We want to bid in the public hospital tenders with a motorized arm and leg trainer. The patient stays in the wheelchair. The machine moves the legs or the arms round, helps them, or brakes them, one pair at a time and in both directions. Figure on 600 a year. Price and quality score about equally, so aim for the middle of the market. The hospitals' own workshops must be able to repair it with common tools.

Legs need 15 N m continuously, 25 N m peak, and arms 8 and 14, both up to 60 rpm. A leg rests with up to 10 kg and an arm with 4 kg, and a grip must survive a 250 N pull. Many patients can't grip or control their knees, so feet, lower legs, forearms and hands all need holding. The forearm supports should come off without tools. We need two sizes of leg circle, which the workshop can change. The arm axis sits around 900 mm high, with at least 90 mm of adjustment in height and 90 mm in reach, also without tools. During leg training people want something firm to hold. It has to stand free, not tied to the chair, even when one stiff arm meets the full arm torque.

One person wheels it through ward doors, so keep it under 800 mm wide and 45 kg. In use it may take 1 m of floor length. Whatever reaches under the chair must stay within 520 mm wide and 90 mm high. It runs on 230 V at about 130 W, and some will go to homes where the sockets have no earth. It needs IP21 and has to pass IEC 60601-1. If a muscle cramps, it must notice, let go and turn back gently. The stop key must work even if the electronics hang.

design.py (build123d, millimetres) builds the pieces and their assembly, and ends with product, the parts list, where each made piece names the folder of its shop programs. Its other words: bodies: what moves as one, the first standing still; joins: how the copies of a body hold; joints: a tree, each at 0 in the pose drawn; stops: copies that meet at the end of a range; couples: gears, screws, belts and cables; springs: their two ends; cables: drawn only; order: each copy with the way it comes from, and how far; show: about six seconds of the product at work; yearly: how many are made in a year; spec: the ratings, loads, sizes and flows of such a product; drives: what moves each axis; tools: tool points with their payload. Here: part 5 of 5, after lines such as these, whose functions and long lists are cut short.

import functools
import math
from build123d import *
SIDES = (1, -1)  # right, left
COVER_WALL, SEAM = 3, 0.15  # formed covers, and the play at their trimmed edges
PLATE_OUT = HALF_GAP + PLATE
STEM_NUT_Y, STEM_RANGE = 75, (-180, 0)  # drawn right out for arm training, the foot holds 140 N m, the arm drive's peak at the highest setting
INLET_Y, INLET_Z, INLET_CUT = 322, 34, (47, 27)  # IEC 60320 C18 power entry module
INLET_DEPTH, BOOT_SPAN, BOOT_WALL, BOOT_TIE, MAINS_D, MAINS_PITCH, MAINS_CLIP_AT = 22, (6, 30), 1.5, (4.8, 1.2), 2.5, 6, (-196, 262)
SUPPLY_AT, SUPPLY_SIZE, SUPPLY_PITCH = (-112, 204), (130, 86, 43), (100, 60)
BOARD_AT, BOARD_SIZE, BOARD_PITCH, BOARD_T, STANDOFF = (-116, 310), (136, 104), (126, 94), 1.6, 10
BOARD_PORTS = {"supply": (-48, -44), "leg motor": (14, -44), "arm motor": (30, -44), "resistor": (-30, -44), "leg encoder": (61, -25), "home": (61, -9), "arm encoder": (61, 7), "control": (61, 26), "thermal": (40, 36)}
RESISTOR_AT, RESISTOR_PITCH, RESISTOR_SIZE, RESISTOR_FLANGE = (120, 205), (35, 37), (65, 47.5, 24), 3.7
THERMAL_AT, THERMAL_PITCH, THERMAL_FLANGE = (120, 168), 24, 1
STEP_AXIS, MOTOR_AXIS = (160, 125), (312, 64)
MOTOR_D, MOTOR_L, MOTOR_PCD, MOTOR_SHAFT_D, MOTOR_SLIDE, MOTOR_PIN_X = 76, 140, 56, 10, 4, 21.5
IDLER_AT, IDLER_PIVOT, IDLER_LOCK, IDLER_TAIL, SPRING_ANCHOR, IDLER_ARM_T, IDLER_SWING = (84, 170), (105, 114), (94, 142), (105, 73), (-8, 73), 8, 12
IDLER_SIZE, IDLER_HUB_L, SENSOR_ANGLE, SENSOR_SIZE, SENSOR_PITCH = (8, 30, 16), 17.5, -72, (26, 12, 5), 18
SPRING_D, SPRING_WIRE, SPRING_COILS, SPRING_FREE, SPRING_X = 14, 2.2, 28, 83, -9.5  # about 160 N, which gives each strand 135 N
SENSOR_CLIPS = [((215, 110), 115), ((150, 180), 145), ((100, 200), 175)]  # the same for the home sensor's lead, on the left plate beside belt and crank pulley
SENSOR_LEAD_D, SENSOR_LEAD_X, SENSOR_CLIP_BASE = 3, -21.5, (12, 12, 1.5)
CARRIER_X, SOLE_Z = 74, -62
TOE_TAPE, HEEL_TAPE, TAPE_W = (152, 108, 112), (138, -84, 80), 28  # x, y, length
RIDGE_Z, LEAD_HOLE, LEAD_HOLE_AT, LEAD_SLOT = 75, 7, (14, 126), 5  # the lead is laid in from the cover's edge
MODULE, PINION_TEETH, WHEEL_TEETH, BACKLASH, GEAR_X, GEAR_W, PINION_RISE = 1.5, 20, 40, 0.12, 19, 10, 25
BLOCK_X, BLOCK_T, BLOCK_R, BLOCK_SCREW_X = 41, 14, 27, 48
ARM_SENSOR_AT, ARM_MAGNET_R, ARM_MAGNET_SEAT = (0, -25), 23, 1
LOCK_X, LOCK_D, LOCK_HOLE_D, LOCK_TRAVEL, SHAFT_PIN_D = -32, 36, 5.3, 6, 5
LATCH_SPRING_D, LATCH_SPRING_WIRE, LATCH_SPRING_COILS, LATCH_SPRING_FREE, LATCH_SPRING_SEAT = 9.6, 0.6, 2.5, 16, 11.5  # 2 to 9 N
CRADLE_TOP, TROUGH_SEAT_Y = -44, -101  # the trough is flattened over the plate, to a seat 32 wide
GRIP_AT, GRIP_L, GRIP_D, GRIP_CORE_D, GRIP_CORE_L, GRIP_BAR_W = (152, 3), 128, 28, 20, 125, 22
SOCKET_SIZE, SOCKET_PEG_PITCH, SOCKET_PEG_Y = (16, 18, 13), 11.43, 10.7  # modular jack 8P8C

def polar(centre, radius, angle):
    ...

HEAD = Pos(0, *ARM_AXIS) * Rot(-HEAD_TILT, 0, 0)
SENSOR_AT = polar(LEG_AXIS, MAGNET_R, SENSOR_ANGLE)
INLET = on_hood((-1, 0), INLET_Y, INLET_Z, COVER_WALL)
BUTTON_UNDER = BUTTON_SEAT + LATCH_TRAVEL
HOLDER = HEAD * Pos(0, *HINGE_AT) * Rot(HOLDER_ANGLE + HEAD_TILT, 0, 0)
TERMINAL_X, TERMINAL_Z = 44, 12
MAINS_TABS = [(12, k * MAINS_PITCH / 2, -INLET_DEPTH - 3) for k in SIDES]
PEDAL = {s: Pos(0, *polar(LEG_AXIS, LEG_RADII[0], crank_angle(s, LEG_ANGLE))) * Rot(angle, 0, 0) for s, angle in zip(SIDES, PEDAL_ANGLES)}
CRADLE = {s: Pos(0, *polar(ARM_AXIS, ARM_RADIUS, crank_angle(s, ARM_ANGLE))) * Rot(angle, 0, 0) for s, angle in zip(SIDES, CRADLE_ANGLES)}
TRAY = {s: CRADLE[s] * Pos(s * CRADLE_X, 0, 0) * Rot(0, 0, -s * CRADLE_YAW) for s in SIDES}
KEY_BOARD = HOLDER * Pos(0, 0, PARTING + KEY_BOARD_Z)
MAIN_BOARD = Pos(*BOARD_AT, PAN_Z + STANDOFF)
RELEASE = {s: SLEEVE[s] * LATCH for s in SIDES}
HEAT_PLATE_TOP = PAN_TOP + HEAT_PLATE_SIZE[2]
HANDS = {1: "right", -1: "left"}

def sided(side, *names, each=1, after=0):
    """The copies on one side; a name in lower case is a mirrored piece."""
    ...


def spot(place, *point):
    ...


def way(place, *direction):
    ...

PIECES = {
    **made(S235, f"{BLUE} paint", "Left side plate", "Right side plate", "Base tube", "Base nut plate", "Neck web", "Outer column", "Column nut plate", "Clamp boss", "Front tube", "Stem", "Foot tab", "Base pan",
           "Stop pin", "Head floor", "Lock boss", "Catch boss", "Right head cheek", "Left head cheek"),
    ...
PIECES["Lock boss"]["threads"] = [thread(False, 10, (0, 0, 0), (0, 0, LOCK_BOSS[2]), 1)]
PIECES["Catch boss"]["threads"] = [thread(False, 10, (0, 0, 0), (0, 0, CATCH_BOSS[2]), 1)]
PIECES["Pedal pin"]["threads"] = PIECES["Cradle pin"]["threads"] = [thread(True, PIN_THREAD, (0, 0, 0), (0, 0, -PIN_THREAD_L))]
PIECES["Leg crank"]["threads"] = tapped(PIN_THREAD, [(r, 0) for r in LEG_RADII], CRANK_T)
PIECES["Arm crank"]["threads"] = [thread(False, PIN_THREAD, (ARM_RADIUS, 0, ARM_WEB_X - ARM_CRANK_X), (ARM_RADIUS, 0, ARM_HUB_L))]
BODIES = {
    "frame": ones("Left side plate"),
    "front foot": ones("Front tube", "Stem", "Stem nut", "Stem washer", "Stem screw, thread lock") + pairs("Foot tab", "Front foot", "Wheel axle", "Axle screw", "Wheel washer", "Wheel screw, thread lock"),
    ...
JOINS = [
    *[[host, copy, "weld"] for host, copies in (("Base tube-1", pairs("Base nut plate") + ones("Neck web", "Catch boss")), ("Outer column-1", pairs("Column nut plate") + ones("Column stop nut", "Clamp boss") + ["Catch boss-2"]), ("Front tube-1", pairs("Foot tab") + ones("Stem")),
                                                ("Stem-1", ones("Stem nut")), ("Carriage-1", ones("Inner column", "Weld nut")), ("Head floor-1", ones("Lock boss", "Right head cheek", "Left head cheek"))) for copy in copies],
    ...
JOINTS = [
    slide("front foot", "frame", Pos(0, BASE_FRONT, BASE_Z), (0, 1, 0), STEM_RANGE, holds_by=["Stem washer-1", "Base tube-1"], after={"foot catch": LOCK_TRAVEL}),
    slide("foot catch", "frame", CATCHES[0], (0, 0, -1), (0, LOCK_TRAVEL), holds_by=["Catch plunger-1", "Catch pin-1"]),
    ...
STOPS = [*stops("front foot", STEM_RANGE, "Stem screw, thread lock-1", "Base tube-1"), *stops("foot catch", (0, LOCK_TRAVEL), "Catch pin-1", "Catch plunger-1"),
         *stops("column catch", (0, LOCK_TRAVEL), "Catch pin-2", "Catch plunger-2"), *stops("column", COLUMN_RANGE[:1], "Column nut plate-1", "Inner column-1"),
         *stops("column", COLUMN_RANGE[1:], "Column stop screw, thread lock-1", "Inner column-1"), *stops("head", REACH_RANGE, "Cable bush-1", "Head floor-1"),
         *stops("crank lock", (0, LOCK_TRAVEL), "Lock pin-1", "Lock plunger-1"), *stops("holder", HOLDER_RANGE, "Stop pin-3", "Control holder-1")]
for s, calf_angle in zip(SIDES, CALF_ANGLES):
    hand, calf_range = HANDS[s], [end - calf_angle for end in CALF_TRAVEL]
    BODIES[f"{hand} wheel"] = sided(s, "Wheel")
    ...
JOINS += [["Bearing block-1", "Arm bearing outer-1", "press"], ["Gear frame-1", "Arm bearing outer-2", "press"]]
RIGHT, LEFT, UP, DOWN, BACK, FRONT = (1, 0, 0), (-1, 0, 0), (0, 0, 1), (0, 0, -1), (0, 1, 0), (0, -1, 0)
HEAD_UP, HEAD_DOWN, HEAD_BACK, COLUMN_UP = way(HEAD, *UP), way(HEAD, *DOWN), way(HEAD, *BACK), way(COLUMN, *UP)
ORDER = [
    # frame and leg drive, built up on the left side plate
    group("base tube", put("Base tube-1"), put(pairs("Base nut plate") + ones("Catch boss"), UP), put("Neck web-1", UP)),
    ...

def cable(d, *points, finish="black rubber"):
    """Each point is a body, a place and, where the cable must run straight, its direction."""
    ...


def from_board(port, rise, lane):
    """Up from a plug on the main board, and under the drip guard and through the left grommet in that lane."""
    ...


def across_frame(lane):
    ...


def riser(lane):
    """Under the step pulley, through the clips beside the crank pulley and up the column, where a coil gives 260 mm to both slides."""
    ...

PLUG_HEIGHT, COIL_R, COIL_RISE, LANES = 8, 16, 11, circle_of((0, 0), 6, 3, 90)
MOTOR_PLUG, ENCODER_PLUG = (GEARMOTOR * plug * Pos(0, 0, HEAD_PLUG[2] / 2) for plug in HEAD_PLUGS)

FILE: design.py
# Mains, 230 V 0.6 A: inlet with fuses and switch, under a boot - two double-insulated cores, clipped clear of the board - supply. Class II, so no earth.
# 24 V 12.5 A: supply - main board; through the stop relay, once resistors have charged the bus, to one bridge (10 A peak), which a second relay gives to the leg motor (10 A)
# or the arm motor (4 A at 8 N m, 7 A at 14 N m); chopper - brake resistor (4 A).
# 12 V 0.1 A from the board's regulator: gate drivers. 5 V 0.3 A from its converter: controller, both encoders, both home sensors and hand control; the arm's sensor shares its encoder's lead.
# The stop loop runs through the brake resistor's thermal switch, the control lead and a latch in the hand control, which the stop key or a loss of power opens and only the start key closes.
# An open loop drops the stop relay and also shuts the gate drivers off, without either controller; the main one reads it. There is no brake and no fan.
# The three leads to the head end in plugs that pass the cable bush one by one, and are laid into clips, clamp and the rear cover's grommet from the side.
CABLES = [
    *[cable(MAINS_D, ("frame", spot(INLET, *tab), FRONT), ("frame", spot(INLET, INLET_CUT[0] / 2 + 4, *tab[1:]), FRONT), ("frame", (*MAINS_CLIP_AT, INLET_Z + tab[1]), FRONT),
            ("frame", (SUPPLY_AT[0] - SUPPLY_SIZE[0] / 2, SUPPLY_AT[1] + 25, INLET_Z + tab[1]), RIGHT), finish=colour) for tab, colour in zip(MAINS_TABS, ("brown plastic", "blue plastic"))],
    cable(5, ("frame", (-110, SUPPLY_AT[1] + SUPPLY_SIZE[1] / 2, 44), BACK), ("frame", (-130, 268, 56), LEFT), ("frame", spot(MAIN_BOARD, *BOARD_PORTS["supply"], BOARD_T + PLUG_HEIGHT), DOWN)),
    cable(5, *from_board("leg motor", 22, (-5, -3)), across_frame((-5, -3)), ("frame", (120, 254, 58), RIGHT), ("frame", (PLATE_OUT + MOTOR_L - 20, MOTOR_AXIS[0] - MOTOR_D / 2, MOTOR_AXIS[1]), BACK)),
    cable(3.5, *from_board("leg encoder", 24, (6, -3)), across_frame((6, -3)), ("frame", (150, 262, 30), RIGHT), ("frame", (PLATE_OUT + MOTOR_L + 10, MOTOR_AXIS[0] - 24, MOTOR_AXIS[1]), BACK)),
    *[cable(2.4, *from_board("resistor", 36 + 2 * k, lane), across_frame(lane), ("frame", (RESISTOR_AT[0] + 25 * k - 35, RESISTOR_AT[1] + 40, 26), (1, k / 2 - 0.5, 0)),
            ("frame", (RESISTOR_AT[0] + k * TERMINAL_X, RESISTOR_AT[1], HEAT_PLATE_TOP + TERMINAL_Z), FRONT)) for k, lane in ((-1, (-1, -7)), (1, (2, -7)))],
    cable(2.5, *from_board("thermal", 26, (0.5, -3.6)), across_frame((0.5, -3.6)), ("frame", (56, 215, 30), FRONT), ("frame", (THERMAL_AT[0] - 8, THERMAL_AT[1], HEAT_PLATE_TOP + 8), RIGHT)),
    cable(SENSOR_LEAD_D, *from_board("home", 28, (6, 3)), ("frame", (-12, 240, 48), FRONT), *[("frame", (SENSOR_LEAD_X, *place), (0, *polar((0, 0), 1, angle))) for place, angle in SENSOR_CLIPS],
          ("frame", (-22, SENSOR_AT[0] + SENSOR_SIZE[0] / 2, SENSOR_AT[1]), FRONT)),
    cable(5, *from_board("arm motor", 30, (-5, 3.5)), *riser(LANES[0]), ("head", spot(HEAD, 2, 240, 5), HEAD_UP), ("head", spot(MOTOR_PLUG, 0, 0, 0), way(HEAD, *FRONT))),
    cable(3.5, *from_board("arm encoder", 34, (0, 0)), *riser(LANES[1]), ("head", spot(HEAD, -8, 228, -14), HEAD_UP), ("head", spot(ENCODER_PLUG, -2, 0, 0), way(HEAD, *FRONT))),
    cable(2.5, ("head", spot(ENCODER_PLUG, 2.5, 0, 0), HEAD_BACK), ("head", spot(HEAD, 12, 222, 8), RIGHT), ("head", spot(HEAD, 38, 160, -10), way(HEAD, *FRONT)),
          ("head", spot(HEAD, BLOCK_X - SENSOR_SIZE[2] / 2, SENSOR_SIZE[0] / 2, ARM_SENSOR_AT[1]), way(HEAD, *FRONT))),
    cable(4, *from_board("control", 40, (1, 6)), *riser(LANES[2]), ("head", spot(HEAD, 20, 175, -12)), ("head", spot(HEAD, 20, 135, 35)), ("head", spot(HEAD, *LEAD_HOLE_AT, RIDGE_Z - 2), HEAD_UP), ("head", spot(HEAD, 32, 155, 98)),
          ("holder", spot(KEY_BOARD, 0, -15, -SOCKET_SIZE[2] / 2), way(HOLDER, *BACK))),
]


def pedalling(crank, follower, turn, tilt=0):
    return {crank: turn, f"right {follower}": tilt - turn, f"left {follower}": tilt - turn}


product = {
    "name": "Motorized arm and leg therapy trainer",
    "yearly": 600,
    "pieces": PIECES,
    "bodies": BODIES,
    "joins": JOINS,
    "joints": JOINTS,
    "stops": STOPS,
    "couples": [
        {"follows": "step pulley", "drive": "leg crank", "between": ["Step pulley-1", "Crank pulley-1"], "belt": "Crank belt-1"},
        {"follows": "leg motor", "drive": "step pulley", "between": ["Motor pulley-1", "Step pulley-1"], "belt": "Motor belt-1"},
        {"follows": "idler", "drive": "leg crank", "between": ["Idler roller-1", "Crank pulley-1"], "belt": "Crank belt-1", "crossed": True},
        {"follows": "pinion", "drive": "arm crank", "ratio": -WHEEL_TEETH / PINION_TEETH, "between": ["Pinion-1", "Gear wheel-1"]},
    ],
    "springs": [{"copy": "Idler spring-1", "from": ["frame", [SPRING_X, *IDLER_TAIL]], "to": ["frame", [SPRING_X, *SPRING_ANCHOR]]},
                *[{"copy": sided(s, "Release spring")[0], "from": [f"{HANDS[s]} arm rest", spot(RELEASE[s], 0, 0, LATCH_SPRING_SEAT)], "to": [f"{HANDS[s]} release", spot(RELEASE[s], 0, 0, BUTTON_UNDER)]} for s in SIDES]],
    "cables": CABLES,
    "drives": [{"joint": "leg crank", "by": ["Leg motor-1", "Leg motor rotor-1"], "rated": 15, "peak": 25, "speed": 360},
               {"joint": "arm crank", "by": ["Arm gearmotor-1", "Arm gearmotor output-1"], "rated": 8, "peak": 14, "speed": 360}],
    "tools": [*[{"on": sided(s, "foot shell")[0], "at": spot(PEDAL[s], s * TOE_TAPE[0], 0, SOLE_Z), "payload_kg": 10} for s in SIDES],
              *[{"on": sided(s, "Forearm shell")[0], "at": spot(TRAY[s], 0, 0, CRADLE_TOP + COVER_WALL), "payload_kg": 4} for s in SIDES]],
    "order": ORDER,
    "show": [{"move": {"column knob": 180, "head knob": 180, "foot catch": LOCK_TRAVEL, "column catch": LOCK_TRAVEL}, "seconds": 0.3}, {"move": {"front foot": STEM_RANGE[0], "column": 60, "head": 55, **pedalling("leg crank", "pedal", 0, -50)}, "seconds": 0.9},
             {"move": {"column knob": 0, "head knob": 0, "foot catch": 0, "column catch": 0}, "seconds": 0.3}, {"move": pedalling("leg crank", "pedal", -720, -50), "seconds": 2.4, "steady": True},
             {"move": pedalling("arm crank", "cradle", -720), "seconds": 2.4, "steady": True}],
    "spec": {"grams": 38000, "volts": 230, "watts": 130, "ip": 21,
             "loads": [{"joint": "leg crank", "newton_metres": 25}, {"joint": "arm crank", "newton_metres": 14},
                       {"on": "Right foot shell-1", "newtons": 430, "way": way(PEDAL[1], *DOWN), "at": spot(PEDAL[1], TOE_TAPE[0], 0, SOLE_Z)},
                       {"on": "Grip core-1", "newtons": 250, "way": way(CRADLE[1], *FRONT), "at": spot(TRAY[1], 0, *GRIP_AT)}]},
}
